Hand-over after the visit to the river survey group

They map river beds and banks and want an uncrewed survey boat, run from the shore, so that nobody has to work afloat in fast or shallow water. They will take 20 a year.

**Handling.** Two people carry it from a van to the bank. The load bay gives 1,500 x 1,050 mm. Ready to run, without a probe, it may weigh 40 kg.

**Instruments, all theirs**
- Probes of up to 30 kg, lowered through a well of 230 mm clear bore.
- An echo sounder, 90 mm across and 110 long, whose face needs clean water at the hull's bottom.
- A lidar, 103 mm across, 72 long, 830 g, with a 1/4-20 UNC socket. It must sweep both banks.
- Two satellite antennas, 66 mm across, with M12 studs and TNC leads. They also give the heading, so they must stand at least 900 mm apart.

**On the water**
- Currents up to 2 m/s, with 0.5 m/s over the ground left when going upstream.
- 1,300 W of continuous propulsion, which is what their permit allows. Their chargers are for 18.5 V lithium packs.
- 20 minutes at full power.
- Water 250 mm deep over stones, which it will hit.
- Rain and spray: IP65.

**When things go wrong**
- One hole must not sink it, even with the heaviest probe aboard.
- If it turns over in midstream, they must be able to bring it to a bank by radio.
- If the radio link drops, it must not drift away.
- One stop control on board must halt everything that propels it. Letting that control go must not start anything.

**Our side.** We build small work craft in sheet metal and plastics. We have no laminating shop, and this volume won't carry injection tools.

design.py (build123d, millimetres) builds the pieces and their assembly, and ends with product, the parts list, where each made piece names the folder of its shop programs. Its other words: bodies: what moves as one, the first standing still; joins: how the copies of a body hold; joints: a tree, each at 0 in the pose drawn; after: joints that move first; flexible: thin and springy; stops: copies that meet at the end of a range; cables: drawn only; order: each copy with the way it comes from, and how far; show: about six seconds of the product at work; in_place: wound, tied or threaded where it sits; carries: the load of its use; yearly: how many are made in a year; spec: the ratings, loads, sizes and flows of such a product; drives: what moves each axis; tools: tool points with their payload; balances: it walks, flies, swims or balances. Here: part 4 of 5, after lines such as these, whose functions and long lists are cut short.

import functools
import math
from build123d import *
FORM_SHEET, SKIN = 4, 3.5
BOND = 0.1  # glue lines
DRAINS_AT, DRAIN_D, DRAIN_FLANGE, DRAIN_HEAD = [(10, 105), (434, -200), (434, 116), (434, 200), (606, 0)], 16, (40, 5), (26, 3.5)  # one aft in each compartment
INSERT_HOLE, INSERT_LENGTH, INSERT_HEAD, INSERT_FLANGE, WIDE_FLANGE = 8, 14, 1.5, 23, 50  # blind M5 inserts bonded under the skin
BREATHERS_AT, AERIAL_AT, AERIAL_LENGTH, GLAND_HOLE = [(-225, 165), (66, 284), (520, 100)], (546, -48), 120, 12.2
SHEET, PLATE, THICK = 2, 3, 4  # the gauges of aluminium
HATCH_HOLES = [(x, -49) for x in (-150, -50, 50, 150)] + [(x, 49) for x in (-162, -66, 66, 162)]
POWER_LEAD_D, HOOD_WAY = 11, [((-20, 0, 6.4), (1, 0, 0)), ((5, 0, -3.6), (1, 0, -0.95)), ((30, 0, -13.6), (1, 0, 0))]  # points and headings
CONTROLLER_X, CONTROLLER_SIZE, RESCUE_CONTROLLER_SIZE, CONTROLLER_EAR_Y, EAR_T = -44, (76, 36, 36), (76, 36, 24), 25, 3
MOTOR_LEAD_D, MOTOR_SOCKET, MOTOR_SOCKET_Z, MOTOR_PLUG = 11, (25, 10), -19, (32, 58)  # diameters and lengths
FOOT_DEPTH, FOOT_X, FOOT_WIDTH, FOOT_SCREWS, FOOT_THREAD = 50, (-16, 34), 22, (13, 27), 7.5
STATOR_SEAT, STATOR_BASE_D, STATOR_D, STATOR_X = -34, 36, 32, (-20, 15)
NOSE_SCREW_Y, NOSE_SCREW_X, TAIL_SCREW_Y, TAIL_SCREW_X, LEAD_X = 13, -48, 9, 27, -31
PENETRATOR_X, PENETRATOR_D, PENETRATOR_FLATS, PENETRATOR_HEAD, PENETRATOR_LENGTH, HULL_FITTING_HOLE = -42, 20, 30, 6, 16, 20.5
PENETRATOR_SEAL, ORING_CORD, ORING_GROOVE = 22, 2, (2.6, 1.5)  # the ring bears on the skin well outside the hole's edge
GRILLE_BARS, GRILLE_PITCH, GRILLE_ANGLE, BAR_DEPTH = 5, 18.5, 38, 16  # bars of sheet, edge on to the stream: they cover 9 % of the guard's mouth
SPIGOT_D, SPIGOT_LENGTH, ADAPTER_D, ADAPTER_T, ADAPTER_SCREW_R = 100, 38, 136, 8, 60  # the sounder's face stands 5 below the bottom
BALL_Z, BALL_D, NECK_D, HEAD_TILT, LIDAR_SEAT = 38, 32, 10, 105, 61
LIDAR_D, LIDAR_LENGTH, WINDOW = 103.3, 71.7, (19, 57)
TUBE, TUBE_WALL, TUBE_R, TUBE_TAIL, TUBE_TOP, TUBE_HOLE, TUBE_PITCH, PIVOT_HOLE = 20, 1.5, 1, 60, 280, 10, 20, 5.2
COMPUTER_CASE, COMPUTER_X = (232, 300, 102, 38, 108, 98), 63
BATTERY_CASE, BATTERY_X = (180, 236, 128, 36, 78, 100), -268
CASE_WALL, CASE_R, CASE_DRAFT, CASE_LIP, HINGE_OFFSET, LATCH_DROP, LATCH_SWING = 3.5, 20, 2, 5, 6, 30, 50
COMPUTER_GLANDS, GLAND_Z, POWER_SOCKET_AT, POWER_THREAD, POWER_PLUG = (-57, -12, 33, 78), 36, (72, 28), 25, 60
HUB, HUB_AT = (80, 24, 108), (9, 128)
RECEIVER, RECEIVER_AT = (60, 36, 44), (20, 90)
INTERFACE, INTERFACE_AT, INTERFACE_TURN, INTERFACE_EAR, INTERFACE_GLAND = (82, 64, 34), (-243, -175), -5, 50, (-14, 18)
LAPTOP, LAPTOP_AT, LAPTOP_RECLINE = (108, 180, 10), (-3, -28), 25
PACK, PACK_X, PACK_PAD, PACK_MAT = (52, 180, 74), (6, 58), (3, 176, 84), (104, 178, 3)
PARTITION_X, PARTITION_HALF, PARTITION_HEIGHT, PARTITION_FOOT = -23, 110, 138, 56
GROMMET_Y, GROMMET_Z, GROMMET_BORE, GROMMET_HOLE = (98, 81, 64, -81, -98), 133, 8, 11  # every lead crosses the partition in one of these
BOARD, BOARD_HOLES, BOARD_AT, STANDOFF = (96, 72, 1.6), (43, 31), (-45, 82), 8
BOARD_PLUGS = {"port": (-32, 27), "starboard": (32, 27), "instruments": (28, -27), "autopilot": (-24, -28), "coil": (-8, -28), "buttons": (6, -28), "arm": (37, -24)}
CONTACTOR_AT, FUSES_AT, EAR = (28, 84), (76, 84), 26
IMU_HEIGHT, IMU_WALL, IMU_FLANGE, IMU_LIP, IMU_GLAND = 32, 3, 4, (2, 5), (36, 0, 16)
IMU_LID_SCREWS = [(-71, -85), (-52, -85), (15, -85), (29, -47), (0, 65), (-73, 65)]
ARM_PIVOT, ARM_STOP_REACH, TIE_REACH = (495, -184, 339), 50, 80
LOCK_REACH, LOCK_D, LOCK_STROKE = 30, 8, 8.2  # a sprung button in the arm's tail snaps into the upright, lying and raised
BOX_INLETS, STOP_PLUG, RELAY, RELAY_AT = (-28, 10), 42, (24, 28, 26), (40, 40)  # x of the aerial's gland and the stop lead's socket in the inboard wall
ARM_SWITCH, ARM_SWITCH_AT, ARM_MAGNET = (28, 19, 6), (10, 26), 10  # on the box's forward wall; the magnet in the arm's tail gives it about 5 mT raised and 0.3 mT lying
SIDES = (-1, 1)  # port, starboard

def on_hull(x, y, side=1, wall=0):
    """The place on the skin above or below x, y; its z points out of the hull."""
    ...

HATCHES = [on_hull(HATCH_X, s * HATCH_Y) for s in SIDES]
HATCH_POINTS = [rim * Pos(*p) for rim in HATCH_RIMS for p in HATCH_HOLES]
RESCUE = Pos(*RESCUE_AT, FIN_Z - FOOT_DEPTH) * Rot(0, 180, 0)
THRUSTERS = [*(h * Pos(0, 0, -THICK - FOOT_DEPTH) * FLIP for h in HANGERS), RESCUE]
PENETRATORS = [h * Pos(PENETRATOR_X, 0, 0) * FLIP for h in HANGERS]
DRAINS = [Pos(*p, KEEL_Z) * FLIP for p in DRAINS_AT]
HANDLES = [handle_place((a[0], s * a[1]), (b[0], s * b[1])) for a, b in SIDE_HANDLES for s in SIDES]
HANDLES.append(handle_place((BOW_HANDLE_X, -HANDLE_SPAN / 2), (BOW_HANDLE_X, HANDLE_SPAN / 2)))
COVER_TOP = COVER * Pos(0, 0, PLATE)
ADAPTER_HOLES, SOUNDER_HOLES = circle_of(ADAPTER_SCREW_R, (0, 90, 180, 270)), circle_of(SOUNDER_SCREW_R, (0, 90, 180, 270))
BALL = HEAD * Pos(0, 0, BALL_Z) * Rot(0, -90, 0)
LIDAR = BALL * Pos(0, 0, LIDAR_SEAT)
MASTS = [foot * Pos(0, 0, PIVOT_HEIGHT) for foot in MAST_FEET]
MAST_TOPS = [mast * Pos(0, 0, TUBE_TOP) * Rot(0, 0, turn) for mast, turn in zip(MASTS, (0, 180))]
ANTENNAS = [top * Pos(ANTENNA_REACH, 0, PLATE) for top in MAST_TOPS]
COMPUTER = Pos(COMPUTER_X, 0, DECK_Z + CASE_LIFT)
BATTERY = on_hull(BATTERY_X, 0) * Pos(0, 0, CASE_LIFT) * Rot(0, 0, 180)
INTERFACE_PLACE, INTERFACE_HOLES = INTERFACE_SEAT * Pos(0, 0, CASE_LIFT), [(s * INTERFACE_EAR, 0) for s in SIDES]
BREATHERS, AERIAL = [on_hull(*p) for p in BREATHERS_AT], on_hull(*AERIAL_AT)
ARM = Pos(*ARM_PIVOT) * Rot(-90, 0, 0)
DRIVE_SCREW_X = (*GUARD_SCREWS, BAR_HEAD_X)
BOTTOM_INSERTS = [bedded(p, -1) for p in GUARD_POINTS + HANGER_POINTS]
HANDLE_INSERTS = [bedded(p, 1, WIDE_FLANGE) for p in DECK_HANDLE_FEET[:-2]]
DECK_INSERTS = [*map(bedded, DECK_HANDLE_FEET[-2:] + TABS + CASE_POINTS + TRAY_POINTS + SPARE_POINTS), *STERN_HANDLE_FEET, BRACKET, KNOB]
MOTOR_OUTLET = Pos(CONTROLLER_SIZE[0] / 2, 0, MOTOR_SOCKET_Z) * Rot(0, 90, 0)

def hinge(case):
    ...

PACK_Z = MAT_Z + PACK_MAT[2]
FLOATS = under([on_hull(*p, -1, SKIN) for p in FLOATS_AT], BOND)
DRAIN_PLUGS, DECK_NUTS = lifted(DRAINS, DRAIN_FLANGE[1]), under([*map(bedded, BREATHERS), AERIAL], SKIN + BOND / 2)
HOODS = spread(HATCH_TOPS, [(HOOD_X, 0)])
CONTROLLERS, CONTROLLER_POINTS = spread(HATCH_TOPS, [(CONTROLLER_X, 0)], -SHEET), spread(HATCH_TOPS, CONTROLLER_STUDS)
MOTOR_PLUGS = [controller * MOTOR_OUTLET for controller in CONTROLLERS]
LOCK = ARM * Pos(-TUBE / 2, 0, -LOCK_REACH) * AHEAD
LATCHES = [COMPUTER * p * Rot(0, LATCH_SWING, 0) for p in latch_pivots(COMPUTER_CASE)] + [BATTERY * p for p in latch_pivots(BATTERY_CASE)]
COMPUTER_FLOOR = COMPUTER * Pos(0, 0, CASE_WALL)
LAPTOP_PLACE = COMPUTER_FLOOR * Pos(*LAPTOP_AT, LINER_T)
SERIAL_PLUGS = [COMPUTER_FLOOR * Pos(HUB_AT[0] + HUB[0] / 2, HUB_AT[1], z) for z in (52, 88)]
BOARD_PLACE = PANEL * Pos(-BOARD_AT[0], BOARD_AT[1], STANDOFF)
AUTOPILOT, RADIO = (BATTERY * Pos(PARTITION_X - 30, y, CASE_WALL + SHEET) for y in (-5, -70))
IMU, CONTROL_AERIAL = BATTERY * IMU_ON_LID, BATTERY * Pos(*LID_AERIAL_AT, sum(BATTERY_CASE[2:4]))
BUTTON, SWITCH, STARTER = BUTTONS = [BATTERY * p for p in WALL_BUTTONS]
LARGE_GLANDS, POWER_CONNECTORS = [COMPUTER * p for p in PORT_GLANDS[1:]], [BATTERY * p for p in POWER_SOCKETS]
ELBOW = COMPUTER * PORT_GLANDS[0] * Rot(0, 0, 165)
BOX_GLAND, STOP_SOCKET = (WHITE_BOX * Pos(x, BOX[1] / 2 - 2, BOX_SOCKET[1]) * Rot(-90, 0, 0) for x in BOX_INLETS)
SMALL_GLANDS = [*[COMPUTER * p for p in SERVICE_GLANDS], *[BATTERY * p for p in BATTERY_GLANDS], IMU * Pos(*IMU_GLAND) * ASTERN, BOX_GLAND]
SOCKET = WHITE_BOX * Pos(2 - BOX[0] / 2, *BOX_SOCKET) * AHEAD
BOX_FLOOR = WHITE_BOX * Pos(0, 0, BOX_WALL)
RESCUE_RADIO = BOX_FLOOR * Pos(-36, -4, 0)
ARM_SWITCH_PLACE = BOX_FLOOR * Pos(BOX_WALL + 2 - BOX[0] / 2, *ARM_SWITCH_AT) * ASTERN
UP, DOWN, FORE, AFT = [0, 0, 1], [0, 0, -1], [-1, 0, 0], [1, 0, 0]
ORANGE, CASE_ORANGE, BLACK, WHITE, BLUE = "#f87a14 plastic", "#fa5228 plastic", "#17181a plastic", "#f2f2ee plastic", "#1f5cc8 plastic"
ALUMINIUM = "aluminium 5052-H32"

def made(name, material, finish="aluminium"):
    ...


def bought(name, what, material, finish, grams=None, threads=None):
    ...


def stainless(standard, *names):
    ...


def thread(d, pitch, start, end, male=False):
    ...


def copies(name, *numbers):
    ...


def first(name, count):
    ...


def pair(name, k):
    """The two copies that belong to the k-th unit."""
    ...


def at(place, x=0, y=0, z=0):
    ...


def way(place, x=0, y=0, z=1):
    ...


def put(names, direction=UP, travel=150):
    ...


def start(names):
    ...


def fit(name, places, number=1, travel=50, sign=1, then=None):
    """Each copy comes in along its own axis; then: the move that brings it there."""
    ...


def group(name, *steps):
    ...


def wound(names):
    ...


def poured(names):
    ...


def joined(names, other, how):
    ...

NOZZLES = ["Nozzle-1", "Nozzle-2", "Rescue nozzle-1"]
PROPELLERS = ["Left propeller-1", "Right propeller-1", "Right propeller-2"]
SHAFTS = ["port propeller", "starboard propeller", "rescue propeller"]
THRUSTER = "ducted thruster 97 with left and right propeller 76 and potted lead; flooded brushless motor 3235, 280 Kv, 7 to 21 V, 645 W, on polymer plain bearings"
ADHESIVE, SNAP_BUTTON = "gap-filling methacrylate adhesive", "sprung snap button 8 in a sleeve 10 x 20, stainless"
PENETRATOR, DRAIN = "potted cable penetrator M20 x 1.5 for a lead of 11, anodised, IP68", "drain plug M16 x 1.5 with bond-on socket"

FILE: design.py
SCANNER, LIDAR_LINK = "16-channel lidar 12 V 8 W with motor and encoder", "Ethernet, time pulse and power interface box 12 V with a slow 1.6 A fuse, IP67"
LARGE_CASE, SMALL_CASE = "waterproof case 339 x 295 x 152 with foam", "waterproof case 270 x 246 x 174"
SMALL_BOX, HANDLE, LONG_HANDLE = "waterproof box 137 x 116 x 98", "carry handle 135, webbing 25 in a PVC sleeve", "carry handle 155, webbing 25 in a PVC sleeve"
SEALING, PATCH = "bonded sealing washer 5 x 15, stainless on EPDM", " with nylon locking patch"
VENT, HEAD_UNIT, COAX_PLUG = "screw plug 40 with neck, seal and tether", "ball head with locking lever and quick plate", "TNC plug with boot"


def stator_copies(k):
    return [NOZZLES[k - 1], f"Nose cone-{k}", *pair("Nose screw", k), f"Motor stator-{k}", *pair("Motor bush", k)]


def rotor_copies(k):
    return [f"Motor rotor-{k}", f"Shaft collar-{k}", PROPELLERS[k - 1], *pair("Propeller screw", k)]


def mast_copies(k):
    return [f"{name}-{k}" for name in ("Perforated tube", "Mast plug", "Plug nut", "Antenna plate", "Masthead screw", "Antenna", "Antenna nut", "Antenna plug", "Plug boot")]


def share(name, k, count):
    """The copies that belong to the k-th unit, if each has so many."""
    return copies(name, *range(count * (k - 1) + 1, count * k + 1))


def drive_steps(k):
    """The bare lead is fed through the bottom, and thruster, penetrator and hanger follow it as one; the nut is run on through the hatch."""
    drive = group(f"drive {k}", start(f"Thruster hanger-{k}"), put([*stator_copies(k), *rotor_copies(k), f"Penetrator-{k}"], DOWN, 40), put(pair("Thruster screw", k), UP, 30), put(f"Penetrator seal-{k}", UP, 30))
    return drive + put(f"@drive {k}", DOWN, 40) + put(share("Hanger screw", k, 4), DOWN, 130) + put(f"Penetrator nut-{k}")


def guard_steps(k):
    grille = group(f"grille {k}", start(f"Grille-{k}"), put(share("Grille bar", k, GRILLE_BARS), DOWN, 20))
    guard = group(f"guard {k}", start(f"Stone guard-{k}"), put(f"Skid-{k}", DOWN, 20), put(pair("Skid screw", k), DOWN, 30), put(pair("Skid nut", k)), put(f"@grille {k}"))
    return grille + guard + put(f"@guard {k}", DOWN, 130) + put(share("Guard screw", k, 2 * len(DRIVE_SCREW_X)), DOWN, 130)


def hatch_steps(k):
    out, inward = way(HATCHES[k - 1]), way(HATCHES[k - 1], z=-1)
    eight = range(8 * k - 7, 8 * k + 1)
    hatch = group(f"hatch {k}", start(f"Hatch plate-{k}"), put(pair("Controller stud", k), out, 20), put(f"Cable hood-{k}", out, 30), put(pair("Hood screw", k), inward, 20),
                  poured(f"Potting-{k}"), put(f"Vent neck-{k}, Vent cap-{k}, Cap tether-{k}", out, 30), put(f"Cap screw-{k}, Tether screw-{k}", out, 30),
                  put(f"Tether nut-{k}", inward, 20), put(f"Motor controller-{k}", inward, 30), put(pair("Controller nut", k), inward, 30),
                  [{"put": [f"Motor plug-{k}"], "path": [way(MOTOR_PLUGS[k - 1], z=MOTOR_SOCKET[1]), way(HATCHES[k - 1], z=-40)]}])
    return hatch + put(f"Hatch gasket-{k}", out, 60) + put(copies("Gasket stop", *eight), out, 60) + put(f"@hatch {k}", out, 80) + put(copies("Hatch screw", *eight), out, 50)


def mast_steps(k):
    plug = group(f"plug {k}", start(f"Mast plug-{k}"), put(f"Plug nut-{k}", way(MAST_TOPS[k - 1], 1, 0, 0), 20))
    mast = group(f"mast {k}", start(f"Perforated tube-{k}"), put(f"@plug {k}", UP, 30), put(f"Antenna plate-{k}", UP, 20), put(f"Masthead screw-{k}", UP, 30),
                 put(f"Antenna-{k}", UP, 40), put(f"Antenna nut-{k}", DOWN, 30), put(f"Antenna plug-{k}, Plug boot-{k}", DOWN, 30))
    return plug + mast + put(f"Stop sleeve-{k}") + put(f"Stop bolt-{k}", FORE, 40) + put(f"Stop nut-{k}", AFT, 14) + put(f"@mast {k}") + pivot_steps(k)


def pivot_steps(k):
    return put(f"Pivot bolt-{k}", AFT, 40) + put(f"Pivot washer-{k}", FORE, 14) + put(f"Wing nut-{k}", FORE, 14)


def hinge_joint(name, on, place, axis, limits=None, **more):
    return {"name": name, "type": "hinge", "on": on, "moves": name, "at": at(place), "axis": axis, **({"range": limits} if limits else {}), **more}


CASE_UP, OUT_OF_CASE = way(BATTERY), way(BATTERY, z=200)
LID_SHUT = {"lidar head": 90, "computer lid": COMPUTER_CASE[5]}
LATCH_NAMES = ["port computer latch", "starboard computer latch", "starboard battery latch", "port battery latch"]
LATCH_COPIES = first("Computer latch", 2) + first("Battery latch", 2)
WEBS = [*first("Stringer", 2), "Watertight bulkhead-1", "Bulkhead-1"]

# ---- Cables


def on(place, x, y, z, *heading):
    """A point of a cable in a unit's coordinates, with its heading if one is given."""
    return [at(place, x, y, z), way(place, *heading)] if heading else at(place, x, y, z)


def through(gland, low, high, sign=1):
    return [on(gland, 0, 0, z, 0, 0, sign) for z in (low, high)[::sign]]


def on_deck(lift, *points):
    return [at(on_hull(*p), z=lift) for p in points]


def cable(d, colour, *stations, body="hull"):
    """A name among the stations hands the cable on to that body; a bare point is passed smoothly."""
    points = []
    for station in stations:
        if isinstance(station, str):
            body = station
        else:
            points.append([body, *map(list, station)] if len(station) == 2 else [body, list(station)])
    for before, point, after in zip(points, points[1:], points[2:]):
        if len(point) == 2:
            a, b = Vector(point[1]) - Vector(before[1]), Vector(after[1]) - Vector(point[1])
            point.append([round(v, 3) for v in (a / a.length**2 + b / b.length**2).normalized()])
    return {"d": d, "finish": f"{colour} rubber", "through": points}


def drive_cables(k, s):
    """The motor's lead lies in a loop of 600 under the hatch, so that the hatch can be laid aside and the plug drawn."""
    hood, controller = HOODS[k], CONTROLLERS[k]
    loop = [((372, s * 345, 222), AFT), ((415, s * 358, 180), DOWN), ((372, s * 374, 138), FORE), ((226, s * 380, 127), FORE), ((180, s * 334, 129), (0, -s, 0.1)),
            ((226, s * 288, 142), (1, 0, 0.3)), ((310, s * 308, 174), (1, s * 0.5, 0))]
    return [cable(POWER_LEAD_D, "black", on(POWER_CONNECTORS[k], 0, 0, POWER_PLUG, 0, 0, 1), ((-76, s * 112, 274), (0.05, s, -0.05)), *on_deck(13, (-62, s * 195), (-27, s * 243)), *on_deck(9, (14, s * 274), (52, s * 314)),
                  *[on(hood, *point, *heading) for point, heading in HOOD_WAY], on(controller, -CONTROLLER_SIZE[0] / 2, 0, -12, 1, 0, 0)),
            cable(MOTOR_LEAD_D, "black", on(MOTOR_PLUGS[k], 0, 0, MOTOR_PLUG[1], 0, 0, 1), *loop,
                  *through(PENETRATORS[k], -PENETRATOR_LENGTH, PENETRATOR_HEAD), on(THRUSTERS[k], LEAD_X, 0, -STATOR_BASE_D / 2, 0.85, 0, 1))]


def from_board(plug, sign=1, aside=0):
    return on(BOARD_PLACE, BOARD_PLUGS[plug][0] + aside, BOARD_PLUGS[plug][1], BOARD[2] + 3, 0, 0, sign)

def crossing(k, sign=-1, y=0, z=0):
    """The way through the k-th grommet: toward the switchgear (sign -1) or the packs."""
    return [on(BATTERY, PARTITION_X - SHEET / 2 + sign * run, GROMMET_Y[k] + y, GROMMET_Z + z, sign, 0, 0) for run in (-3, 3)]


def pack_cables(k, s):
    top, socket, x = PACK_Z + PACK[2], POWER_CONNECTORS[k], PACK_X[k] + 20
    fuse, pole = FUSES_AT[0] - s * 8.5, CONTACTOR_AT[0] - s * 9
    across = [on(BATTERY, -65, -28, 106), on(BATTERY, -67, -65, 94), on(BATTERY, -72, -70, 62)] if k else [on(BATTERY, -68, 64, 82)]
    return [cable(4.5, "red", on(BATTERY, x, 72 - 12 * k, top, 0, 0, 1), *crossing(1 + k), on(BATTERY, -49.5, fuse, 108, 0, 0, -1), on(BATTERY, -49.5, fuse, 99, 0, 0, -1)),
            cable(4.5, "red", on(BATTERY, -49, fuse, 69, 0, 0, -1), on(BATTERY, -56, (fuse + pole) / 2, 42 + 5 * k, -0.3, -1, 0), on(BATTERY, -63, pole, 69, 0, 0, 1)),
            cable(4.5, "red", on(BATTERY, -63, pole - s * 4, 95, 0, -s, 0), *across, on(socket, -10.5, 0, -17, 1, 0, 0.1)),
            cable(4.5, "black", on(BATTERY, x, -s * (84 - 8 * k), top, 0, 0, 1), *crossing(3 * k), on(BATTERY, -74, -s * 94, 90, 0, 0, -1), on(socket, -7.4, s * 7.4, -17, 1, -s * 0.6, 0.1))]


FLOOR, (SUPPLY_IN, IMU_IN, SUPPLY_OUT, STOP_OUT, IMU_OUT, _) = COMPUTER_FLOOR, SMALL_GLANDS
HUB_FACE, RECEIVER_FACE = HUB_AT[0] - HUB[0] / 2, RECEIVER_AT[0] - RECEIVER[0] / 2

# Rails
#   18.5 V, 2 x 35 A: each pack > its 50 A fuse > a pole of the contactor > power connector > sleeved lead (2 x 6 mm2 and a PWM pair) > its controller.
#   18.5 V, 3 A: each pack > its 5 A fuse > its pole of the main switch > its inlet and diode on the power board, so that either pack alone feeds the board; the negatives meet there.
#   The board makes the next four rails, each by a converter that limits its own current.
#   12 V, 2 A: power board > supply lead > terminals of the hub > laptop; the hub's 5 V feeds the inertial sensor.
#   12 V, 3 A: power board > supply lead > terminals of the hub > echo sounder, and elbow connector > interface box with its 1.6 A fuse > lidar.
#   12 V, 0.35 A: power board > first contact of the stop button > hold contact of the board's relay, or first pole of the start button > that relay's coil, and contactor coil > the board's MOSFET.
#   Nothing else hangs on it, so a fault of the payload leaves the drives running.
#   5 V, 1 A: power board > autopilot and radio receiver, and supply lead > satellite receiver and antennas.
#   18.5 V, 20 A: rescue battery with its 30 A fuse > rescue relay > rescue controller, held to 80 % throttle, whose 5 V feeds its own radio receiver.
#   18.5 V, 0.2 A: rescue battery > 1 A fuse > stop connector > stop lead > third pole of the main switch > second contact of the stop button > back by the second core to the
#   rescue relay's hold contact, or through the second pole of the start button and back by the third core > relay coil.
# Drives and inputs
#   Port and starboard motor: controller under each hatch > motor plug > three cores of 6 mm2 through the bottom's penetrator; sensorless, no brake. PWM from the autopilot.
#   Rescue motor: controller in the white box, grey lead of 3 x 2.5 mm2 along the arm; its radio hears by the aerial in the hull.
#   Arm switch: two cores of the stop lead to the power board, and on by its lead to the autopilot, which arms only while the switch is closed.
#   Lidar motor and encoder: driven inside the lidar; Ethernet, 12 V and the time pulse by its lead.
#   Antennas: coaxial leads to the satellite receiver. Echo sounder and inertial sensor: serial leads to the hub.
#   Satellite receiver: one port to the hub for logging; one, with the time pulse, through the elbow connector to the interface box; one through the supply lead
#   straight to the autopilot, which takes position and the heading of the two antennas from it, and uses neither laptop nor compass.
#   Stop button: opens the coils of contactor and relay, so that all three propellers stop while logging goes on. So do the main switch, and a cut or drawn lead for its own drives.
#   Both relays then let go of their hold contacts, so a released stop button starts nothing; only the start button restores them.
#   The autopilot reads each pack's voltage ahead of its diode, and warns and returns home on the lower one. It reads the held rail too (RUN), and disarms when that drops.
#   It is armed by radio and then closes the contactor; on loss of radio it holds station or returns, since a dead boat drifts downstream.
#   Radio receiver and the autopilot's telemetry radio: a coaxial lead each to the aerial on the battery case's lid.
#   A lead of several cores is drawn as one cable, and the small plugs at its ends are left out
CABLES = [
    *[lead for k, s in enumerate(SIDES) for lead in drive_cables(k, s) + pack_cables(k, s)],
    cable(3, "red", on(BATTERY, -47, FUSES_AT[0], FUSES_AT[1], -1, 0, 0), on(BATTERY, -74, 58, 104), on(BATTERY, -78, 20, 118, 0, -1, 0), on(BATTERY, -68, -56, 118), on(BATTERY, -52, -96, 112), on(SWITCH, -7, 0, -18, 1, 0, 0)),
    cable(2.5, "red", on(SWITCH, 3, 0, -22, 0, 0, -1), on(BATTERY, -57, -66, 86), on(BATTERY, -58, -30, 102, 0, 1, 0.2), from_board("port", -1, 2)),
    cable(2.5, "red", on(SWITCH, -3, 0, -22, 0, 0, -1), on(BATTERY, -58, -78, 97, -0.1, 0.3, 1), from_board("starboard", -1, -2)),
    cable(2.5, "black", on(POWER_CONNECTORS[0], -4, -4, -22, 0, 0, -1), on(BATTERY, -56, 66, 34, 0, -1, 0), on(BATTERY, -70, 20, 44), on(BATTERY, -72, -4, 84), from_board("port", -1, -2)),
    cable(2.5, "black", on(POWER_CONNECTORS[1], -4, 4, -22, 0, 0, -1), on(BATTERY, -57, -80, 48, 0, -0.5, 1), on(BATTERY, -66, -86, 92, 0, 0, 1), from_board("starboard", -1, 2)),
    cable(2, "grey", on(SUPPLY_OUT, 0, 0, -9, 0, 0, -1), on(BATTERY, -62, -22, 36), on(AUTOPILOT, -4, -10, 16, 0, 0, -1)),
    cable(2.5, "black", from_board("coil"), on(BATTERY, -52, -16, 64, 0, 1, 0), on(BATTERY, -52, 10, 66, 0, 1, 0)),
    cable(3, "red", from_board("buttons"), on(BATTERY, -51, -68, 66), on(BATTERY, -44, -91, 102, 0, -0.3, 1), *crossing(4, 1, 2, -1), on(STARTER, -7, 0, -19, 1, 0, 0)),
    cable(2.5, "red", on(STARTER, 0, 7, -19, 0, 1, 0), on(BUTTON, 0, -7, -19, 0, 1, 0)),
    cable(2.5, "yellow", on(STOP_OUT, 0, 1.3, -9, 0, 0, -1), on(BATTERY, -48, -98, 58, 0.3, -0.1, 1), on(SWITCH, 7, 0, -18, -1, 0, 0)),
    cable(2.5, "yellow", on(SWITCH, -7, 0, -12, -1, 0, 0), *crossing(4, 1, -0.5, 2.2), on(BATTERY, 30, -104, 124), on(BUTTON, -7, 0, -15, 1, 0, 0)),
    cable(2.5, "yellow", on(BUTTON, 0, -7, -14, 0, -1, 0), on(STARTER, 0, 7, -14, 0, -1, 0)),
    cable(2.5, "yellow", on(STARTER, -7, 0, -13, -1, 0, 0), *crossing(4, -1, -1.8, -1.4), on(BATTERY, -40, -102, 118), on(BATTERY, -62, -104, 96), on(BATTERY, -62, -98, 60), on(STOP_OUT, 0, -1.3, -9, 0, 0, 1)),
    *[cable(2, "#b08050", "battery lid", on(CONTROL_AERIAL, 0, 1.5 * s, -10, 0, 0, -1), on(BATTERY, -46, 1.5 * s - 92, 146 - 1.5 * s, -1, 0, 0), on(BATTERY, -74, 1.5 * s - 84, 150 - 1.5 * s, -0.5, 1, 0), "hull",
            on(BATTERY, -66, 1.5 * s - 48, 134 - 1.5 * s), on(BATTERY, -83, 1.5 * s - 46, 104, 0, 0, -1), on(BATTERY, -80, 1.5 * s - 49, 56, 0.1, 0, -1), end)
      for s, end in zip(SIDES, (on(RADIO, -6, 12, 10, 0, 0, -1), on(AUTOPILOT, -8, -37, 16, 0, 0, -1)))],
    cable(5, "black", *through(STOP_OUT, -9, 23), (-186, 184, 288), *on_deck(12, (-130, 206)), *on_deck(26, (-50, 216)), *on_deck(8, (20, 222)), *on_deck(4, (70, 222), (170, 222)), *on_deck(9, (242, 216)), *on_deck(4, (340, 204), (480, 166), (570, 96), (584, 30)), *on_deck(9, (584, -16)),
          on(STOP_SOCKET, 0, 0, STOP_PLUG, 0, 0, -1)),
    cable(2.5, "grey", from_board("autopilot", 1, -3), on(BATTERY, -52, -16, 38), on(AUTOPILOT, 4, -8, 16, 0, 0, -1)),
    *[cable(2, colour, from_board("autopilot", 1, 3 + x), on(BATTERY, -48 + x, -46, 38), on(RADIO, x, -4, 10, 0, 0, -1)) for colour, x in (("red", 0), ("black", -3))],
    cable(2, "grey", on(RADIO, 6, 8, 10, 0, 0, 1), on(BATTERY, -46, -50, 33, 0, 1, 0), on(AUTOPILOT, 8, -34, 16, 0, 0, -1)),
    *[cable(2, "white", on(AUTOPILOT, -12, -s * 14, 16, 0, -s, 1), on(BATTERY, -72, -s * 46, 27), on(POWER_CONNECTORS[k], 0, -s * 10.5, -18, -0.1, s, 0)) for k, s in enumerate(SIDES)],
    cable(5, "black", on(BOARD_PLACE, *BOARD_PLUGS["instruments"], BOARD[2], -0.3, -0.2, 1), on(BATTERY, -56, -48, 46), *through(SUPPLY_OUT, -9, 23), *through(SUPPLY_IN, -9, 23, -1),
          on(FLOOR, -76, 66, 40), on(FLOOR, -62, 110, 40), on(FLOOR, HUB_FACE, HUB_AT[1], 40, 1, 0, 0)),
    cable(4, "black", "battery lid", on(IMU, -7, 0, IMU_GLAND[2], 1, 0, 0), *through(IMU_OUT, -9, 23), "hull", (-140, -8, 406), (-142, -16, 328), *through(IMU_IN, -9, 23, -1),
          on(FLOOR, -76, 14, 46), on(FLOOR, -66, 100, 54), on(FLOOR, HUB_FACE, HUB_AT[1], 56, 1, 0, 0)),
    cable(5, "black", "bow mast", on(ANTENNAS[1], 0, 0, -66, 0, 0, -1), on(MASTS[1], -28, -12, 160), on(MASTS[1], -2, -15, 90), "hull", (-462, -44, 328),
          *on_deck(6, (-420, -100)), *on_deck(3, (-450, -142), (-510, -138), (-557, -92), (-560, -58)), *on_deck(8.5, (-520, -52), (-470, -72), (-405, -92)),
          *on_deck(3, (-362, -150), (-345, -205), (-302, -250), (-227, -284), (-157, -287), (-99, -268)), *on_deck(25, (-40, -232)), (20, -222, 278), *through(LARGE_GLANDS[0], -9, 26, -1),
          on(FLOOR, -32, -104, 30), on(FLOOR, -38, 40, 30, 0, 1, 0), on(FLOOR, RECEIVER_FACE, RECEIVER_AT[1] - 8, 34, 1, 0, 0)),
    cable(5, "black", "aft mast", on(ANTENNAS[0], 0, 0, -66, 0, 0, -1), on(MASTS[0], 36, 6, 140), on(MASTS[0], 13, 18, 56), "hull", (430, 52, 306), (452, 72, 270),
          *on_deck(4.5, (474, 20), (470, -60), (440, -118), (388, -135), (335, -160)), *on_deck(11, (290, -205), (242, -222)), *on_deck(4, (175, -236)), (118, -222, 274), *through(LARGE_GLANDS[1], -9, 26, -1),
          on(FLOOR, 14, -123, 33, -1, 0, 0), on(FLOOR, -24, -122, 37), on(FLOOR, -46, -90, 31, 0, 1, 0), on(FLOOR, -46, 56, 30, 0, 1, 0), on(FLOOR, RECEIVER_FACE, RECEIVER_AT[1] + 8, 34, 1, 0, 0)),
    cable(5, "black", on(COVER_TOP, 0, 0, 14 - SPIGOT_LENGTH, 0, 0, 1), (313, -30, 282), (316, -100, 274), *on_deck(9, (345, -165), (360, -215)), *on_deck(3, (335, -250)), *on_deck(16, (290, -240), (242, -212)),
          *on_deck(9, (200, -228)), (158, -220, 278), *through(LARGE_GLANDS[2], -9, 26, -1),
          on(FLOOR, 58, -123, 40, -1, 0, 0.2), on(FLOOR, -24, -130, 45), on(FLOOR, -56, -92, 36), on(FLOOR, -56, 94, 34, 0.1, 1, 0), on(FLOOR, HUB_FACE, HUB_AT[1] - 6, 31, 1, 0, 0)),
    cable(5.5, "black", "lidar head", on(LIDAR, -LIDAR_D / 2 - 10, 0, 8, -1, 0, 0), "hull", (238, -48, 404), (262, -98, 386), (312, -108, 374), (405, -108, 368), (436, -118, 340), (420, -150, 304),
          (416, -200, 290), *on_deck(10, (410, -244)), *on_deck(4, (378, -278), (346, -256)), *on_deck(17, (352, -214), (340, -178), (306, -180)),
          *on_deck(22, (290, -202), (266, -216), (243, -192), (258, -162), (292, -156)), *on_deck(30, (308, -186), (278, -208), (236, -194)), (190, -188, 302), (130, -194, 306), (70, -196, 304), (20, -206, 290),
          *on_deck(32, (-40, -222)), *on_deck(9, (-110, -262), (-170, -268)), *on_deck(3.5, (-240, -250)), *on_deck(4, (-284, -244)), *on_deck(11, (-305, -218)), on(INTERFACE_PLACE, -INTERFACE[0] / 2 - 6, INTERFACE_GLAND[0] - 5, INTERFACE_GLAND[1], 0.2, 1, 0)),
    cable(6, "black", on(INTERFACE_PLACE, INTERFACE[0] / 2 + 9, *INTERFACE_GLAND, 1, 0, 0), (-130, -186, 288), (-80, -168, 292), on(ELBOW, 0, 40, 17, 0, -1, 0)),
    cable(4, "grey", on(ELBOW, 0, 0, -8, 0, 0, -1), on(FLOOR, -64, -104, 44), on(FLOOR, -42, -74, 37), on(LAPTOP_PLACE, 0, -40, 4, 1, 0, 0)),
    cable(3, "red", on(ELBOW, 3, 0, -8, 0, 0, -1), on(FLOOR, -68, -104, 54), on(FLOOR, -86, 0, 60), on(FLOOR, -70, 104, 68), on(FLOOR, HUB_FACE, HUB_AT[1], 70, 1, 0, 0)),
    cable(2.5, "white", on(ELBOW, -3, 0, -8, 0, 0, -1), on(FLOOR, -66, -104, 49), on(FLOOR, -66, 0, 52), on(FLOOR, -44, 72, 46), on(FLOOR, RECEIVER_FACE, RECEIVER_AT[1] - 6, 41, 1, 0, 0)),
    cable(2.5, "grey", on(SUPPLY_IN, 0, 0, -9, 0, 0, -1), on(FLOOR, -84, 46, 47), on(FLOOR, -48, 88, 46), on(FLOOR, RECEIVER_FACE, RECEIVER_AT[1] + 6, 41, 1, 0, 0)),
    cable(4, "black", on(FLOOR, HUB_FACE, HUB_AT[1], 84, -1, 0, 0), on(FLOOR, -56, 100, 72), on(FLOOR, -30, 76, 50), on(LAPTOP_PLACE, 8, LAPTOP[1] / 2, 5, 1, -1, -0.6)),
    cable(4, "#b9bcbc", on(SERIAL_PLUGS[1], 40, 0, 0, 1, 0, 0), on(FLOOR, 108, 108, 84, 0.1, -1, -0.35), on(FLOOR, 106, 72, 62), on(FLOOR, 92, 76, 36), on(FLOOR, RECEIVER_AT[0] + RECEIVER[0] / 2, RECEIVER_AT[1], 32, -1, 0, 0)),
    cable(7, "#9ba1a6", "rescue arm", on(RESCUE, LEAD_X, 0, STATOR_BASE_D / 2, 0, 0, 1), (619, 14, 286), (606, 48, 302), (574, 50, 342), (544, 22, 368), (530, -30, 362), (506, -58, 357), (484, -78, 354),
          on(ARM, -TUBE / 2 - 3.6, -3, TIE_REACH, 0, 0.2, -1), (470, -138, 336), "hull",
          (450, -172, 306), (440, -210, 290), on(SOCKET, 0, 0, 44, 0, 0, -1)),
    cable(5, "#9ba1a6", on(SOCKET, 0, 0, -10, 0, 0, -1), on(BOX_FLOOR, -27, -40, 41, 0, 0, 1), on(BOX_FLOOR, -4, -37, 63), on(BOX_FLOOR, 26, -36, 59), on(BOX_FLOOR, 41, -36, 36, 0, 0, -1)),
    cable(3.5, "black", on(BOX_FLOOR, 4, 0, 34, 0, 0, 1), on(BOX_FLOOR, 22, 0, 54, 1, 0, 0), on(BOX_FLOOR, 41, 0, 36, 0, 0, -1)),
    cable(3.5, "red", on(BOX_FLOOR, 4, 36, 34, 0, 0, 1), on(BOX_FLOOR, 20, 41, 52, 1, 0.3, 0), on(BOX_FLOOR, 36, 46, RELAY[2], 0, 0, -1)),
    cable(3.5, "red", on(BOX_FLOOR, 44, 40, RELAY[2], 0, 0, 1), on(BOX_FLOOR, 43, 25, 51, 0, -1, 0), on(BOX_FLOOR, 41, 10, 36, 0, 0, -1)),
    cable(2.5, "yellow", on(STOP_SOCKET, 0, 0, -10, 0, 0, -1), on(BOX_FLOOR, RELAY_AT[0] - RELAY[0] / 2, 47, 22, 1, 0, 0)),
    cable(2, "yellow", on(STOP_SOCKET, 0, 0, -10, 0, 0, -1), on(BOX_FLOOR, 6, 47, 36, 0, -0.2, 1), on(BOX_FLOOR, -2, 36, 45, -0.5, -1, 0), on(BOX_FLOOR, -6, 26, 34, 0, 0, -1)),
    cable(2, "grey", on(STOP_SOCKET, -3, 0, -10, 0, 0, -1), on(BOX_FLOOR, -12, 49, 28, -1, 0, 0.3), on(BOX_FLOOR, -30, 36, 34), on(ARM_SWITCH_PLACE, -4, 4, ARM_SWITCH[2], 0, 0, -1)),
    cable(2, "grey", on(STOP_OUT, 2.2, 0, -9, 0, 0, -1), on(BATTERY, -48, -92, 45), from_board("arm", -1)),
    cable(5, "black", on(RESCUE_RADIO, 0, 18, 5, 0, 1, 0), *through(BOX_GLAND, -9, 23), (AERIAL_AT[0], AERIAL_AT[1] - 22, 290), on(AERIAL, 0, 0, 12, 0, 0, -1)),
    *[cable(2, colour, on(RESCUE_RADIO, 0, y, 10, 0, 0, 1), on(BOX_FLOOR, 0, y - 8, 56, 1, 0, 0), on(BOX_FLOOR, 41, y - 12, 36, 0, 0, -1)) for colour, y in (("white", 0), ("red", -3), ("black", -6))],
]


product = {
    "name": "River survey boat, an uncrewed surface robot with lidar",
    "yearly": 20,
    "pieces": {
        **made("Deck", "ASA", ORANGE), **made("Bottom", "ASA", BLACK), **made("Well tube", "ABS", BLACK), **made("Well ring", "ABS", WHITE),
        **made("Well collar", "ABS", WHITE), **made("Stringer", "ABS", WHITE), **made("Bulkhead", "ABS", WHITE), **made("Buoyancy block", "foam", "#c9dbe8 foam"),
        **made("Watertight bulkhead", "ABS", WHITE), **made("Girder", "ABS", WHITE), **made("Well fairing", "ABS", BLACK), **made("Fairing post", "acetal (POM)", BLACK),
        **made("Hatch ring", "ABS", WHITE), **made("Hatch gasket", "foam", "#17181a foam"), **made("Hatch plate", ALUMINIUM), **made("Cable hood", "ASA", BLUE),
        **made("Thruster hanger", ALUMINIUM), **made("Stone guard", ALUMINIUM), **made("Grille", ALUMINIUM), **made("Grille bar", ALUMINIUM), **made("Skid", "acetal (POM)", BLACK),
        **made("Strap tab", ALUMINIUM), **made("Black pad", "foam", "#2e302c foam"), **made("Orange pad", "foam", "#fd9a6a foam"), **made("Transom bracket", ALUMINIUM),
        **made("Well cover", ALUMINIUM), **made("Probe adapter", "acetal (POM)", BLACK), **made("Lidar frame", ALUMINIUM), **made("Frame side", ALUMINIUM),
        **made("Aft mast foot", "ASA", ORANGE), **made("Bow mast foot", "ASA", WHITE), **made("Mast cheek", ALUMINIUM), **made("Perforated tube", "aluminium 6063-T6"),
        **made("Foot backing", "ASA", WHITE), **made("Mast plug", "ASA", ORANGE), **made("Antenna plate", ALUMINIUM),
        **made("Case liner", "foam", "#2e302c foam"), **made("Partition", ALUMINIUM), **made("Pack tray", ALUMINIUM), **made("Power board", "FR4", "green"),
        **made("Pack pad", "foam", "#2e302c foam"), **made("Pack mat", "foam", "#2e302c foam"),
        **made("Inertial box", "ASA", BLUE), **made("Inertial lid", "ASA", "#f2c230 plastic"),
        **made("Rescue tray", ALUMINIUM), **made("Arm cheek", ALUMINIUM), **made("Fin block", "ASA", "#fd8a50 plastic"), **made("Rescue fin", ALUMINIUM), **made("Fin strap", ALUMINIUM), **made("Clamp plate", ALUMINIUM),
        **bought("Edge band", "rubbing strip 42 x 3", "rubber CR", "black rubber"),
        **bought("Seam bond", "elastic polyurethane marine adhesive", "rubber", "black rubber"),
        **bought("Potting", "polyurethane potting compound", "rubber", "black rubber"),
        **{name: {"bought": ADHESIVE, "material": "resin", "finish": "#e6e2d2 plastic"} for name in ("Bottom bead", "Deck bead", "Well bond")},
        **{name: {"bought": f"bonding insert M5, blind, head {head}", "material": "stainless steel 316", "finish": "stainless steel", "threads": [thread(5, 0.8, (0, 0, -BOND), (0, 0, 1 - INSERT_LENGTH))]}
           for name, head in (("Bottom insert", INSERT_FLANGE), ("Deck insert", INSERT_FLANGE), ("Handle insert", WIDE_FLANGE), ("Collar insert", INSERT_FLANGE), ("Backing insert", INSERT_FLANGE))},
        **bought("Deck nut", f"bonding nut M12 x 1.5, flange {INSERT_FLANGE}", "stainless steel 316", "stainless steel", None, [thread(12, 1.5, (0, 0, 0), (0, 0, 6))]),
        **bought("Drain socket", DRAIN, "ABS", BLACK, None, [thread(DRAIN_D, 1.5, (0, 0, DRAIN_FLANGE[1]), (0, 0, -SKIN))]),
        **bought("Drain plug", DRAIN, "acetal (POM)", BLACK, None, [thread(DRAIN_D, 1.5, (0, 0, 0), (0, 0, -DRAIN_FLANGE[1] - SKIN), True)]),
        **bought("Drain seal", f"ORING {DRAIN_D}x{ORING_CORD}", "rubber EPDM", "black rubber"),
        **bought("Control aerial", "twin stub aerial 2.4 GHz and 868 MHz, 22 x 80, with seal and two coaxial leads, IP67", "ASA", BLACK, 45, [thread(12, 1.5, (0, 0, 0), (0, 0, -10), True)]),
        **bought("Breather", "membrane vent M12 x 1.5 with seal, IP68", "PA6", BLACK, None, [thread(12, 1.5, (0, 0, 0), (0, 0, -10), True)]),
        **bought("Rescue aerial", "through-deck whip aerial 2.4 GHz with seal and coaxial lead, IP68", "PA6", BLACK, None, [thread(12, 1.5, (0, 0, 0), (0, 0, -10), True)]),
        **bought("Penetrator", PENETRATOR, "aluminium 6061-T6", "aluminium", None, [thread(PENETRATOR_D, 1.5, (0, 0, 0), (0, 0, -PENETRATOR_LENGTH), True)]),
        **bought("Penetrator nut", "lock nut M20 x 1.5, anodised", "aluminium 6061-T6", "aluminium", None, [thread(PENETRATOR_D, 1.5, (0, 0, 0), (0, 0, 6))]),
        **bought("Penetrator seal", f"ORING {PENETRATOR_SEAL}x{ORING_CORD}", "rubber EPDM", "black rubber"),
        **bought("Motor plug", "keyed three-pole plug 50 A, M25, with screw terminals for 6 mm2, IP68", "PA6", BLACK, 45, [thread(MOTOR_SOCKET[0], 1.5, (0, 0, 1), (0, 0, MOTOR_SOCKET[1]))]),
        **bought("Vent neck", VENT, "PVC", "#8b9090 plastic"), **bought("Vent cap", VENT, "PVC", "#8b9090 plastic", None, [thread(4, 0.7, (0, 0, 18), (0, 0, 10))]),
        **bought("Cap tether", VENT, "rubber EPDM", "black rubber"),
        **bought("Motor controller", "sensorless brushless controller 7 to 26 V 50 A with current limit and motor socket, potted, contact cooled", "aluminium 6061-T6", "#22252a paint", 120,
                 [thread(MOTOR_SOCKET[0], 1.5, at(MOTOR_OUTLET), at(MOTOR_OUTLET, z=MOTOR_SOCKET[1]), True)]),
        **bought("Rescue controller", "sensorless brushless controller 7 to 26 V 50 A with current limit, potted, with 5 V output", "aluminium 6061-T6", "#22252a paint", 90),
        **{name: {"bought": THRUSTER, "material": "PC", "finish": BLACK, "threads": [thread(4, 0.7, (x, 0, -FOOT_DEPTH), (x, 0, FOOT_THREAD - FOOT_DEPTH)) for x in FOOT_SCREWS]}
           for name in ("Nozzle", "Rescue nozzle")},
        **bought("Nose cone", THRUSTER, "PC", BLACK), **bought("Left propeller", THRUSTER, "PC", BLACK), **bought("Right propeller", THRUSTER, "PC", BLACK),
        **bought("Motor stator", THRUSTER, "PA6-GF30", "#2c5d3a plastic", 190), **bought("Motor rotor", THRUSTER, "stainless steel 316", "stainless steel", 120),
        **bought("Motor bush", THRUSTER, "acetal (POM)", "#e8dfa8 plastic"), **stainless(THRUSTER, "Shaft collar", "Nose screw", "Propeller screw"),
        **stainless(SNAP_BUTTON, "Lock sleeve", "Lock button"), "Cable tie": {"bought": "cable tie 2.5 x 100", "material": "PA6", "finish": BLACK, "flexible": True},
        **bought("Handle webbing", HANDLE, "fabric", "#2f5fd0 fabric"), **bought("Handle sleeve", HANDLE, "PVC", "#b4c6ea plastic", 14),
        **bought("Stern handle webbing", LONG_HANDLE, "fabric", "#2f5fd0 fabric"), **bought("Stern handle sleeve", LONG_HANDLE, "PVC", "#b4c6ea plastic", 14),
        **bought("Lashing strap", "hook-and-loop strap 25", "fabric", "#141414 fabric"), **bought("Pack strap", "hook-and-loop strap 25 x 700 with buckle", "fabric", "#141414 fabric"),
        **bought("Star knob", "star knob 46 with stud M5 x 12", "PA6", BLACK, 30, [thread(5, 0.8, (0, 0, 0), (0, 0, -12), True)]),
        **bought("Echo sounder", "single-beam echo sounder 200 kHz 12 V 3 W, 90 x 110", "acetal (POM)", BLACK, 900, [thread(5, 0.8, (*p, 0), (*p, -12)) for p in SOUNDER_HOLES]),
        **bought("Ball head", HEAD_UNIT, "aluminium 6061-T6", "#17181a paint", 190, [thread(9.525, 1.5875, (0, 0, 0), (0, 0, 12))]),
        **bought("Head ball", HEAD_UNIT, "aluminium 6061-T6", "#17181a paint", 110, [thread(6.35, 1.27, (0, 0, LIDAR_SEAT), (0, 0, LIDAR_SEAT + 6), True)]),
        **bought("Head screw", "button head screw 3/8-16 UNC x 12", "stainless steel 316", "stainless steel", None, [thread(9.525, 1.5875, (0, 0, 0), (0, 0, -12), True)]),
        **bought("Lidar base", SCANNER, "aluminium 6061-T6", "#c9ccd2 paint", 380, [thread(6.35, 1.27, (0, 0, 0), (0, 0, 8))]), **bought("Lidar rotor", SCANNER, "aluminium 6061-T6", "#17181a paint", 290),
        **bought("Lidar lens", SCANNER, "glass", "clear"), **bought("Lidar window", SCANNER, "PC", "#0d3a78 plastic", 45), **bought("Lidar cap", SCANNER, "aluminium 6061-T6", "#c9ccd2 paint", 115),
        **bought("Antenna", "dual-band GNSS antenna 66, 5 V, TNC", "ASA", WHITE, 140, [thread(12, 1, (0, 0, 0), (0, 0, -10.5), True), thread(11.1, 0.907, (0, 0, -10.5), (0, 0, -18), True)]),
        **bought("Antenna plug", COAX_PLUG, "stainless steel 316", "stainless steel", 14, [thread(11.1, 0.907, (0, 0, -11.5), (0, 0, -18))]), **bought("Plug boot", COAX_PLUG, "rubber EPDM", "black rubber"),
        **bought("Computer case", LARGE_CASE, "PP", CASE_ORANGE, 1000), **bought("Computer lid", LARGE_CASE, "PP", CASE_ORANGE, 600), **bought("Computer lid seal", LARGE_CASE, "rubber EPDM", "black rubber"),
        **bought("Lid foam", LARGE_CASE, "foam", "#34373a foam", 35), **bought("Computer case handle", LARGE_CASE, "PP", BLACK), **bought("Computer latch", LARGE_CASE, "ABS", BLACK),
        **bought("Battery case", SMALL_CASE, "PP", CASE_ORANGE, 850), **bought("Battery lid", SMALL_CASE, "PP", CASE_ORANGE, 420), **bought("Battery lid seal", SMALL_CASE, "rubber EPDM", "black rubber"),
        **bought("Battery case handle", SMALL_CASE, "PP", BLACK), **bought("Battery latch", SMALL_CASE, "ABS", BLACK), **stainless(SMALL_CASE, "Battery lid screw"),
        **bought("Rubber washer", "sealing washer 5.5 x 24 x 2", "rubber EPDM", "black rubber"),
        **bought("Sealing washer", SEALING, "stainless steel 316", "stainless steel"), **bought("Sealing face", SEALING, "rubber EPDM", "black rubber"),
        **bought("Large gland", "GLAND M16", "PA6", BLACK), **bought("Small gland", "GLAND M12", "PA6", BLACK),  # IP68; the sealing ring under the shoulder isn't drawn
        **bought("Elbow connector", "keyed twelve-pole connector, IP68, elbow plug and panel socket", "PA6", BLACK, 25, [thread(16, 1.5, (0, 0, 0), (0, 0, -8), True)]),
        **bought("Power connector", "keyed connector, two poles of 50 A and two for signal, IP68, plug and panel socket", "PA6", BLACK, 75, [thread(POWER_THREAD, 1.5, (0, 0, 0), (0, 0, -11), True)]),
        **bought("Power lock nut", "gland lock nut M25 x 1.5", "PA6", BLACK, None, [thread(POWER_THREAD, 1.5, (0, 0, 0), (0, 0, 6))]),
        **bought("Large lock nut", "gland lock nut M16 x 1.5", "PA6", BLACK, None, [thread(16, 1.5, (0, 0, 0), (0, 0, 4))]),
        **bought("Small lock nut", "gland lock nut M12 x 1.5", "PA6", BLACK, None, [thread(12, 1.5, (0, 0, 0), (0, 0, 4))]),
        **bought("Serial hub", "USB serial hub with 12 V terminals and its leads", "aluminium 6061-T6", "#a9acb0 paint", 220), **bought("Serial plug", "USB serial hub with 12 V terminals and its leads", "PVC", "#b9bcbc plastic", 20),
        **bought("Satellite receiver", "dual-antenna GNSS receiver 5 V 2 W with heading, three serial ports and a time pulse", "ABS", "#b01c24 plastic", 70),
        **bought("Interface box", LIDAR_LINK, "ABS", BLACK, 55), **bought("Interface board", LIDAR_LINK, "FR4", "#2f6f9a plastic", 25), **bought("Interface lid", LIDAR_LINK, "PC", "clear"),
        **bought("Interface lid seal", LIDAR_LINK, "rubber EPDM", "black rubber"), **stainless(LIDAR_LINK, "Interface lid screw"),
        **bought("Laptop", "7 inch laptop 12 V 15 W", "ABS", "#1b1c1f plastic", 480), **bought("Laptop screen", "7 inch laptop 12 V 15 W", "glass", "#323a3c paint", 20),
        **bought("Contactor", "sealed two-pole contactor 2 x 50 A, coil 12 V 4 W", "PA6-GF30 V0", BLACK, 130), **bought("Fuse block", "fuse block with two 50 A MIDI fuses and two 5 A blade fuses", "PA6-GF30 V0", BLACK, 65),
        **bought("Autopilot", "autopilot 5 V 2.5 W with telemetry radio, aerial socket, two battery inputs and a port for GNSS position and heading", "ABS", "#e0701a plastic", 75), **bought("Radio receiver", "2.4 GHz radio receiver 5 V with aerial socket", "ABS", BLACK, 15),
        **bought("Battery pack", "lithium polymer battery 18.5 V 16 Ah with protection, thermistor and XT90 plug", "PVC", "#2b3f73 plastic", 1600),
        **bought("Rescue battery", "lithium polymer battery 18.5 V 4 Ah with protection, thermistor, 30 A fuse and XT90 plug", "PVC", "#2b3f73 plastic", 420),
        **bought("Stop button", "latching emergency stop button 16 mm, head 40, two break contacts of 3 A, IP67", "PA6", "#d01818 plastic", 25, [thread(16, 1.5, (0, 0, 0), (0, 0, -10), True)]),
        **bought("Main switch", "latching three-pole push switch 16 mm, IP67, 5 A", "stainless steel 316", "stainless steel", 20, [thread(16, 1.5, (0, 0, 0), (0, 0, -10), True)]),
        **bought("Start button", "momentary flush push button 16 mm, two make contacts of 3 A, IP67", "PA6", "#1e9a48 plastic", 12, [thread(16, 1.5, (0, 0, 0), (0, 0, -10), True)]),
        **bought("Grommet", f"cable grommet, bore {GROMMET_BORE}, for a hole of {GROMMET_HOLE} in sheet of {SHEET}", "rubber EPDM", "black rubber"),
        **bought("Inertial sensor", "inertial navigation sensor 5 V 1 W, IP68", "aluminium 6061-T6", "#b01c24 paint", 65),
        **bought("Rescue box", SMALL_BOX, "ASA", "#dcdcd2 plastic"), **bought("Rescue box lid", SMALL_BOX, "ASA", WHITE, 120), **bought("Rescue box latch", SMALL_BOX, "acetal (POM)", "#6a7498 plastic"),
        **bought("Box strap", "webbing strap 25 with ladder buckle", "fabric", "#3fa9ec fabric"), **bought("Strap buckle", "webbing strap 25 with ladder buckle", "acetal (POM)", BLACK),
        **bought("Rescue connector", "keyed three-pole connector 32 A, IP68, plug and panel socket", "PA6", "#4f6fe0 plastic", 25, [thread(16, 1.5, (0, 0, 0), (0, 0, -10), True)]),
        **bought("Stop connector", "keyed five-pole connector M12 4 A, IP68, plug and panel socket", "PA6", BLACK, 15, [thread(12, 1.5, (0, 0, 0), (0, 0, -10), True)]),
        **bought("Rescue relay", "sealed relay 40 A, make contact and auxiliary make contact, coil 15 to 21 V 1.6 W with diode and 1 A fuse", "PA6-GF30 V0", BLACK, 35),
        **bought("Arm switch", "sealed reed switch 28 x 19 x 6, make contact closing at 2 mT, IP67", "ABS", BLACK, 8),
        **bought("Arm magnet", "neodymium magnet 10 x 10 x 10, coated, its poles along the arm", "stainless steel 316", "stainless steel", 7.5),
        **stainless("ISO7380 M5x12" + PATCH, "Guard screw", "Hanger screw", "Handle screw", "Tab screw", "Bracket screw", "Cover screw"), **bought("Tray screw", "ISO7380 M5x16" + PATCH, "titanium grade 2", "#2f55d8 paint"),
        **stainless("ISO7380 M5x16", "Adapter screw", "Sounder screw"), **stainless("ISO7380 M5x16" + PATCH, "Case screw", "Interface screw"), **stainless("ISO7380 M4x14" + PATCH, "Hatch screw", "Fairing screw"), **stainless("ISO7380 M4x12", "Tether screw"),
        **stainless("ISO7380 M4x8" + PATCH, "Cap screw", "Frame screw with thread lock"), **stainless("ISO7380 M4x10" + PATCH, "Strap screw"), **stainless("ISO7380 M3x8" + PATCH, "Panel screw"),
        **stainless("ISO4762 M5x30" + PATCH, "Foot screw"), **stainless("ISO7380 M6x45" + PATCH, "Fin screw"),
        **bought("Masthead screw", "ISO4762 M6x20", "aluminium 7075-T6", "#b0202c paint"), **stainless("ISO10642 M4x16", "Skid screw"), **stainless("ISO10642 M4x10" + PATCH, "Thruster screw"),
        **stainless("TAPPING 2.9x9.5", "Hood screw", "Lid screw", "Sensor screw"),
        **stainless("ISO4017 M5x35", "Pivot bolt"), **stainless("ISO7380 M5x35", "Stop bolt"), **stainless("ISO4017 M5x30", "Box bolt"),
        **stainless("ISO10511 M4", "Tether nut", "Skid nut", "Controller nut"), **stainless("ISO7040 M5", "Foot nut", "Box nut", "Stop nut"), **stainless("ISO7040 M6", "Plug nut"),
        **stainless("ISO4035 M12x1", "Antenna nut"), **stainless("DIN315 M5", "Wing nut"), **bought("Thumb nut", "DIN466 M4", "brass C360", "brass"),
        **stainless("ISO7089 M5", "Tab washer", "Pivot washer", "Box washer"), **stainless("wide washer DIN 9021, 5.3 x 15 x 1.2", "Handle washer", "Case washer"),
        **stainless("thick washer DIN 7349, 5.3 x 15 x 2", "Tray washer", "Pack washer"), **stainless("DIN137 M5", "Spring washer"), **stainless("DIN137 M4", "Thumb washer"),
        **stainless("spacer 4.3 x 7 x 2.5", "Gasket stop"), **stainless("spacer 5.2 x 8 x 20", "Stop sleeve"),
        **stainless("INSERT M4x6", "Ring insert"), **stainless("CLINCH M4", "Frame nut"), **stainless("CLINCH M5", "Cover nut"),
        **stainless("STUD M4x16", "Frame stud"), **stainless("STUD M5x25", "Foot stud"), **stainless("STUD M4x12", "Controller stud", "Post stud"), **stainless("STANDOFF M3x8", "Panel standoff"), **stainless("STANDOFF M6x20", "Fin standoff"),
    },

    "bodies": {
        "hull": ["Bottom-1"],
        **{name: rotor_copies(k) for k, name in enumerate(SHAFTS, 1)},
        "rescue arm": ["Perforated tube-3", "Fin block-1", "Rescue fin-1", "Fin strap-1", "Clamp plate-1", *first("Fin standoff", 2), *first("Fin screw", 2), *first("Strap screw", 2),
                       *stator_copies(3), "Lock sleeve-1", "Cable tie-1", "Arm magnet-1"],
        "arm lock": ["Lock button-1"],
        "lidar head": ["Head ball-1", "Lidar base-1", "Lidar window-1", "Lidar cap-1"],
        "lidar rotor": ["Lidar rotor-1", *first("Lidar lens", 2)],
        "aft mast": mast_copies(1),
        "bow mast": mast_copies(2),
        "computer lid": ["Computer lid-1", "Computer lid seal-1", "Lid foam-1"],
        "battery lid": ["Battery lid-1", "Battery lid seal-1", "Battery lid screw-1", "Inertial box-1", "Inertial lid-1", "Inertial sensor-1", "Small gland-5", "Small lock nut-5", "Control aerial-1", "Small lock nut-8",
                        *first("Lid screw", len(IMU_LID_SCREWS)), *first("Sensor screw", 2), *first("Sealing washer", 4), *first("Sealing face", 4), *first("Box bolt", 4), *first("Box washer", 4), *first("Box nut", 4)],
        **{name: [copy] for name, copy in zip(LATCH_NAMES, LATCH_COPIES)},
    },
    "joins": [
        *joined(["Seam bond-1", "Bottom bead-1", "Well ring-1", *first("Buoyancy block", len(FLOATS)), *first("Drain socket", len(DRAINS))], "Bottom-1", "glue"),
        *joined(["Seam bond-1", "Edge band-1", "Deck bead-1", *first("Hatch ring", 2), "Well collar-1", "Foot backing-1", "Black pad-1", "Orange pad-1", *first("Deck nut", len(DECK_NUTS))], "Deck-1", "glue"),
        *joined(WEBS + first("Girder", 4), "Bottom bead-1", "glue"),
        *joined(WEBS, "Deck bead-1", "glue"),
        *joined(["Well tube-1", "Well ring-1", "Bottom-1"], "Well bond-1", "glue"),
        *joined(["Well tube-1", "Well collar-1", "Deck-1"], "Well bond-2", "glue"),
        *joined(first("Bottom insert", len(BOTTOM_INSERTS)), "Bottom-1", "glue"),
        *joined(first("Deck insert", len(DECK_INSERTS)) + first("Handle insert", len(HANDLE_INSERTS)), "Deck-1", "glue"),
        *joined(first("Collar insert", 4), "Well collar-1", "glue"),
        *joined(first("Backing insert", 4), "Foot backing-1", "glue"),
        # TIG plug welds from the hull's side, dressed flush; the beads aren't drawn
        *[join for k in (1, 2) for join in joined(share("Grille bar", k, GRILLE_BARS), f"Grille-{k}", "weld")],
        *[join for k in (1, 2) for join in ([f"Vent neck-{k}", f"Hatch plate-{k}", "glue"], [f"Potting-{k}", f"Hatch plate-{k}", "glue"], [f"Potting-{k}", f"Cable hood-{k}", "glue"],
                                            [f"Cable hood-{k}", f"Hatch plate-{k}", "glue"], [f"Mast plug-{k}", f"Perforated tube-{k}", "glue"])],
        ["Pack pad-1", "Partition-1", "glue"],
        ["Pack mat-1", "Pack tray-1", "glue"],
        ["Lock sleeve-1", "Perforated tube-3", "glue"],
        ["Arm magnet-1", "Perforated tube-3", "glue"],
        ["Arm switch-1", "Rescue box-1", "glue"],
        ["Case liner-1", "Computer case-1", "rests"],
        # Knurled inserts are melted in, and drawn at the size of their holes
        *[[f"Ring insert-{k + 1}", f"Hatch ring-{k // len(HATCH_HOLES) + 1}", "press"] for k in range(len(HATCH_POINTS))],
        # Self-clinching nuts, studs and standoffs lock in the sheet by a head and a groove, which aren't drawn
        *joined(first("Cover nut", 4) + first("Frame stud", 4) + first("Foot stud", 4) + first("Post stud", 4), "Well cover-1", "press"),
        *[join for k in (1, 2) for join in joined(pair("Controller stud", k), f"Hatch plate-{k}", "press")],
        *joined(first("Frame nut", 8), "Lidar frame-1", "press"),
        *joined(first("Panel standoff", 8), "Partition-1", "press"),
        *joined(first("Fin standoff", 2), "Rescue fin-1", "press"),
        # These stick on hook-and-loop tape and come off by hand
        *joined(["Autopilot-1", "Radio receiver-1"], "Partition-1", "glue"),
        *joined(["Serial hub-1", "Satellite receiver-1", "Laptop-1"], "Case liner-1", "glue"),
        *joined(["Rescue battery-1", "Rescue controller-1", "Rescue relay-1", "Radio receiver-2"], "Rescue box-1", "glue"),
        # Straps are looped round these, and shut by a seam, by hooks and loops or by a buckle
        *[[f"Lashing strap-{k}", f"Strap tab-{k}", "tie"] for k in (1, 2)],
        *[join for k in (1, 2) for join in joined(["Pack tray-1", f"Battery pack-{k}"], f"Pack strap-{k}", "tie")],
        ["Cable tie-1", "Perforated tube-3", "tie"],
        *joined(["Rescue box-1", "Rescue tray-1"], "Box strap-1", "tie"),
    ],
    "joints": [
        hinge_joint("port propeller", "hull", THRUSTERS[0], AFT),
        hinge_joint("starboard propeller", "hull", THRUSTERS[1], FORE),
        hinge_joint("aft mast", "hull", MASTS[0], FORE, [0, 90], holds_by=["Mast cheek-2", "Perforated tube-1"]),
        hinge_joint("bow mast", "hull", MASTS[1], FORE, [0, 90], holds_by=["Mast cheek-4", "Perforated tube-2"]),
        hinge_joint("rescue arm", "hull", ARM, AFT, [0, 90], holds_by=["Rescue tray-1", "Perforated tube-3"], after={"aft mast": 90, "arm lock": LOCK_STROKE}),
        {"name": "arm lock", "type": "slide", "on": "rescue arm", "moves": "arm lock", "at": at(LOCK), "axis": AFT, "range": [0, LOCK_STROKE]},
        hinge_joint("rescue propeller", "rescue arm", RESCUE, AFT),
        hinge_joint("lidar head", "hull", BALL, [0, 1, 0], [0, HEAD_TILT], holds_by=["Ball head-1", "Head ball-1"]),  # a ball, of which only the tilt along its notch is given
        hinge_joint("lidar rotor", "lidar head", LIDAR, FORE),
        hinge_joint("computer lid", "hull", COMPUTER * hinge(COMPUTER_CASE), [0, 1, 0], [0, COMPUTER_CASE[5]], holds_by="hand", after={"lidar head": 90}),
        *[hinge_joint(name, "hull", place, [0, -1, 0], [0, LATCH_SWING], holds_by=[case, copy], **more) for name, place, copy, case, more in
          zip(LATCH_NAMES, LATCHES, LATCH_COPIES, 2 * ["Computer case-1"] + 2 * ["Battery case-1"], 2 * [{"after": LID_SHUT}] + 2 * [{}])],
        hinge_joint("battery lid", "hull", BATTERY * hinge(BATTERY_CASE), [0, 1, 0], [0, BATTERY_CASE[5]], holds_by="hand", after={**LID_SHUT, **dict.fromkeys(LATCH_NAMES[2:], LATCH_SWING)}),
    ],
    "stops": [
        *[{"joint": name, "at": angle, "between": [f"Perforated tube-{k}", f"Stop sleeve-{k}"]} for k, name in ((1, "aft mast"), (2, "bow mast")) for angle in (0, 90)],
        {"joint": "rescue arm", "at": 0, "between": ["Perforated tube-3", "Stop sleeve-3"]},
        {"joint": "rescue arm", "at": 90, "between": ["Perforated tube-3", "Stop sleeve-4"]},
        *[{"joint": "lidar head", "at": angle, "between": ["Head ball-1", "Ball head-1"]} for angle in (0, HEAD_TILT)],
        *[{"joint": "computer lid", "at": angle, "between": ["Computer lid-1", "Computer case-1"]} for angle in (0, COMPUTER_CASE[5])],
        *[{"joint": "battery lid", "at": angle, "between": ["Battery lid-1", "Battery case-1"]} for angle in (0, BATTERY_CASE[5])],
    ],
    "drives": [
        *[{"joint": name, "by": [f"Motor stator-{k}", f"Motor rotor-{k}"], "rated": rated, "peak": peak, "speed": rpm * 6}  # the controllers' current limits, 47 A and 29 A, set the peaks
          for k, (name, rated, peak, rpm) in enumerate(zip(SHAFTS, (1.2, 1.2, 0.8), (1.6, 1.6, 1.0), (3600, 3600, 3000)), 1)],
        {"joint": "lidar rotor", "by": ["Lidar base-1", "Lidar rotor-1"], "rated": 0.02, "peak": 0.05, "speed": 7200},
    ],
    "tools": [{"on": "Probe adapter-1", "at": at(COVER_TOP, z=-SPIGOT_LENGTH), "payload_kg": 30}],
    "carries": [{"on": ["Probe adapter-1"], "newtons": 300}],
    "balances": True,  # it swims; on land it lies 11 degrees bow down on its skids and its forefoot
    "cables": CABLES,
    "order": [
        *start("Bottom-1"), *fit("Bottom insert", BOTTOM_INSERTS, sign=-1, travel=150), *put(first("Drain socket", len(DRAINS)), DOWN, 30),
        *put("Well ring-1", UP, 200), *poured("Bottom bead-1"), *put(first("Girder", 4), UP, 200),
        *put(first("Stringer", 2), UP, 200), *put(WEBS[2:], UP, 200), *put(first("Buoyancy block", len(FLOATS)), UP, 200), *poured("Deck bead-1"),
        *[step for k in (1, 2) for step in group(f"ring {k}", start(f"Hatch ring-{k}"), put(copies("Ring insert", *range(8 * k - 7, 8 * k + 1)), way(HATCHES[k - 1]), 20))],
        *group("backing", start("Foot backing-1"), put(first("Backing insert", 4), DOWN, 20)), *group("collar", start("Well collar-1"), put(first("Collar insert", 4), DOWN, 20)),
        *group("deck", start("Deck-1"), fit("Deck insert", DECK_INSERTS, sign=-1, travel=20, then=[0, 0, -150]), fit("Handle insert", HANDLE_INSERTS, sign=-1, travel=20, then=[0, 0, -150]),
               put("@backing", DOWN), put("@collar", DOWN), put("@ring 1", way(HATCHES[0], z=-1), 100), put("@ring 2", way(HATCHES[1], z=-1), 100),
               fit("Deck nut", DECK_NUTS, travel=100)),
        *put("@deck", UP, 200), *poured("Seam bond-1"), *wound("Edge band-1"), *put("Well tube-1", UP, 200), *poured("Well bond-1"), *poured("Well bond-2"),
        *fit("Breather", BREATHERS), *fit("Rescue aerial", [AERIAL], travel=150), *put(first("Drain seal", len(DRAINS)), DOWN, 30), *put(first("Drain plug", len(DRAINS)), DOWN, 30),
        *drive_steps(1), *drive_steps(2), *guard_steps(1), *guard_steps(2),
        *hatch_steps(1), *hatch_steps(2),
        *[step for k, place in enumerate(HANDLES, 1) for step in put(f"Handle webbing-{k}, Handle sleeve-{k}", way(place), 80)],
        *[step for k in (1, 2) for step in put(f"Stern handle webbing-{k}, Stern handle sleeve-{k}", AFT, 50)],
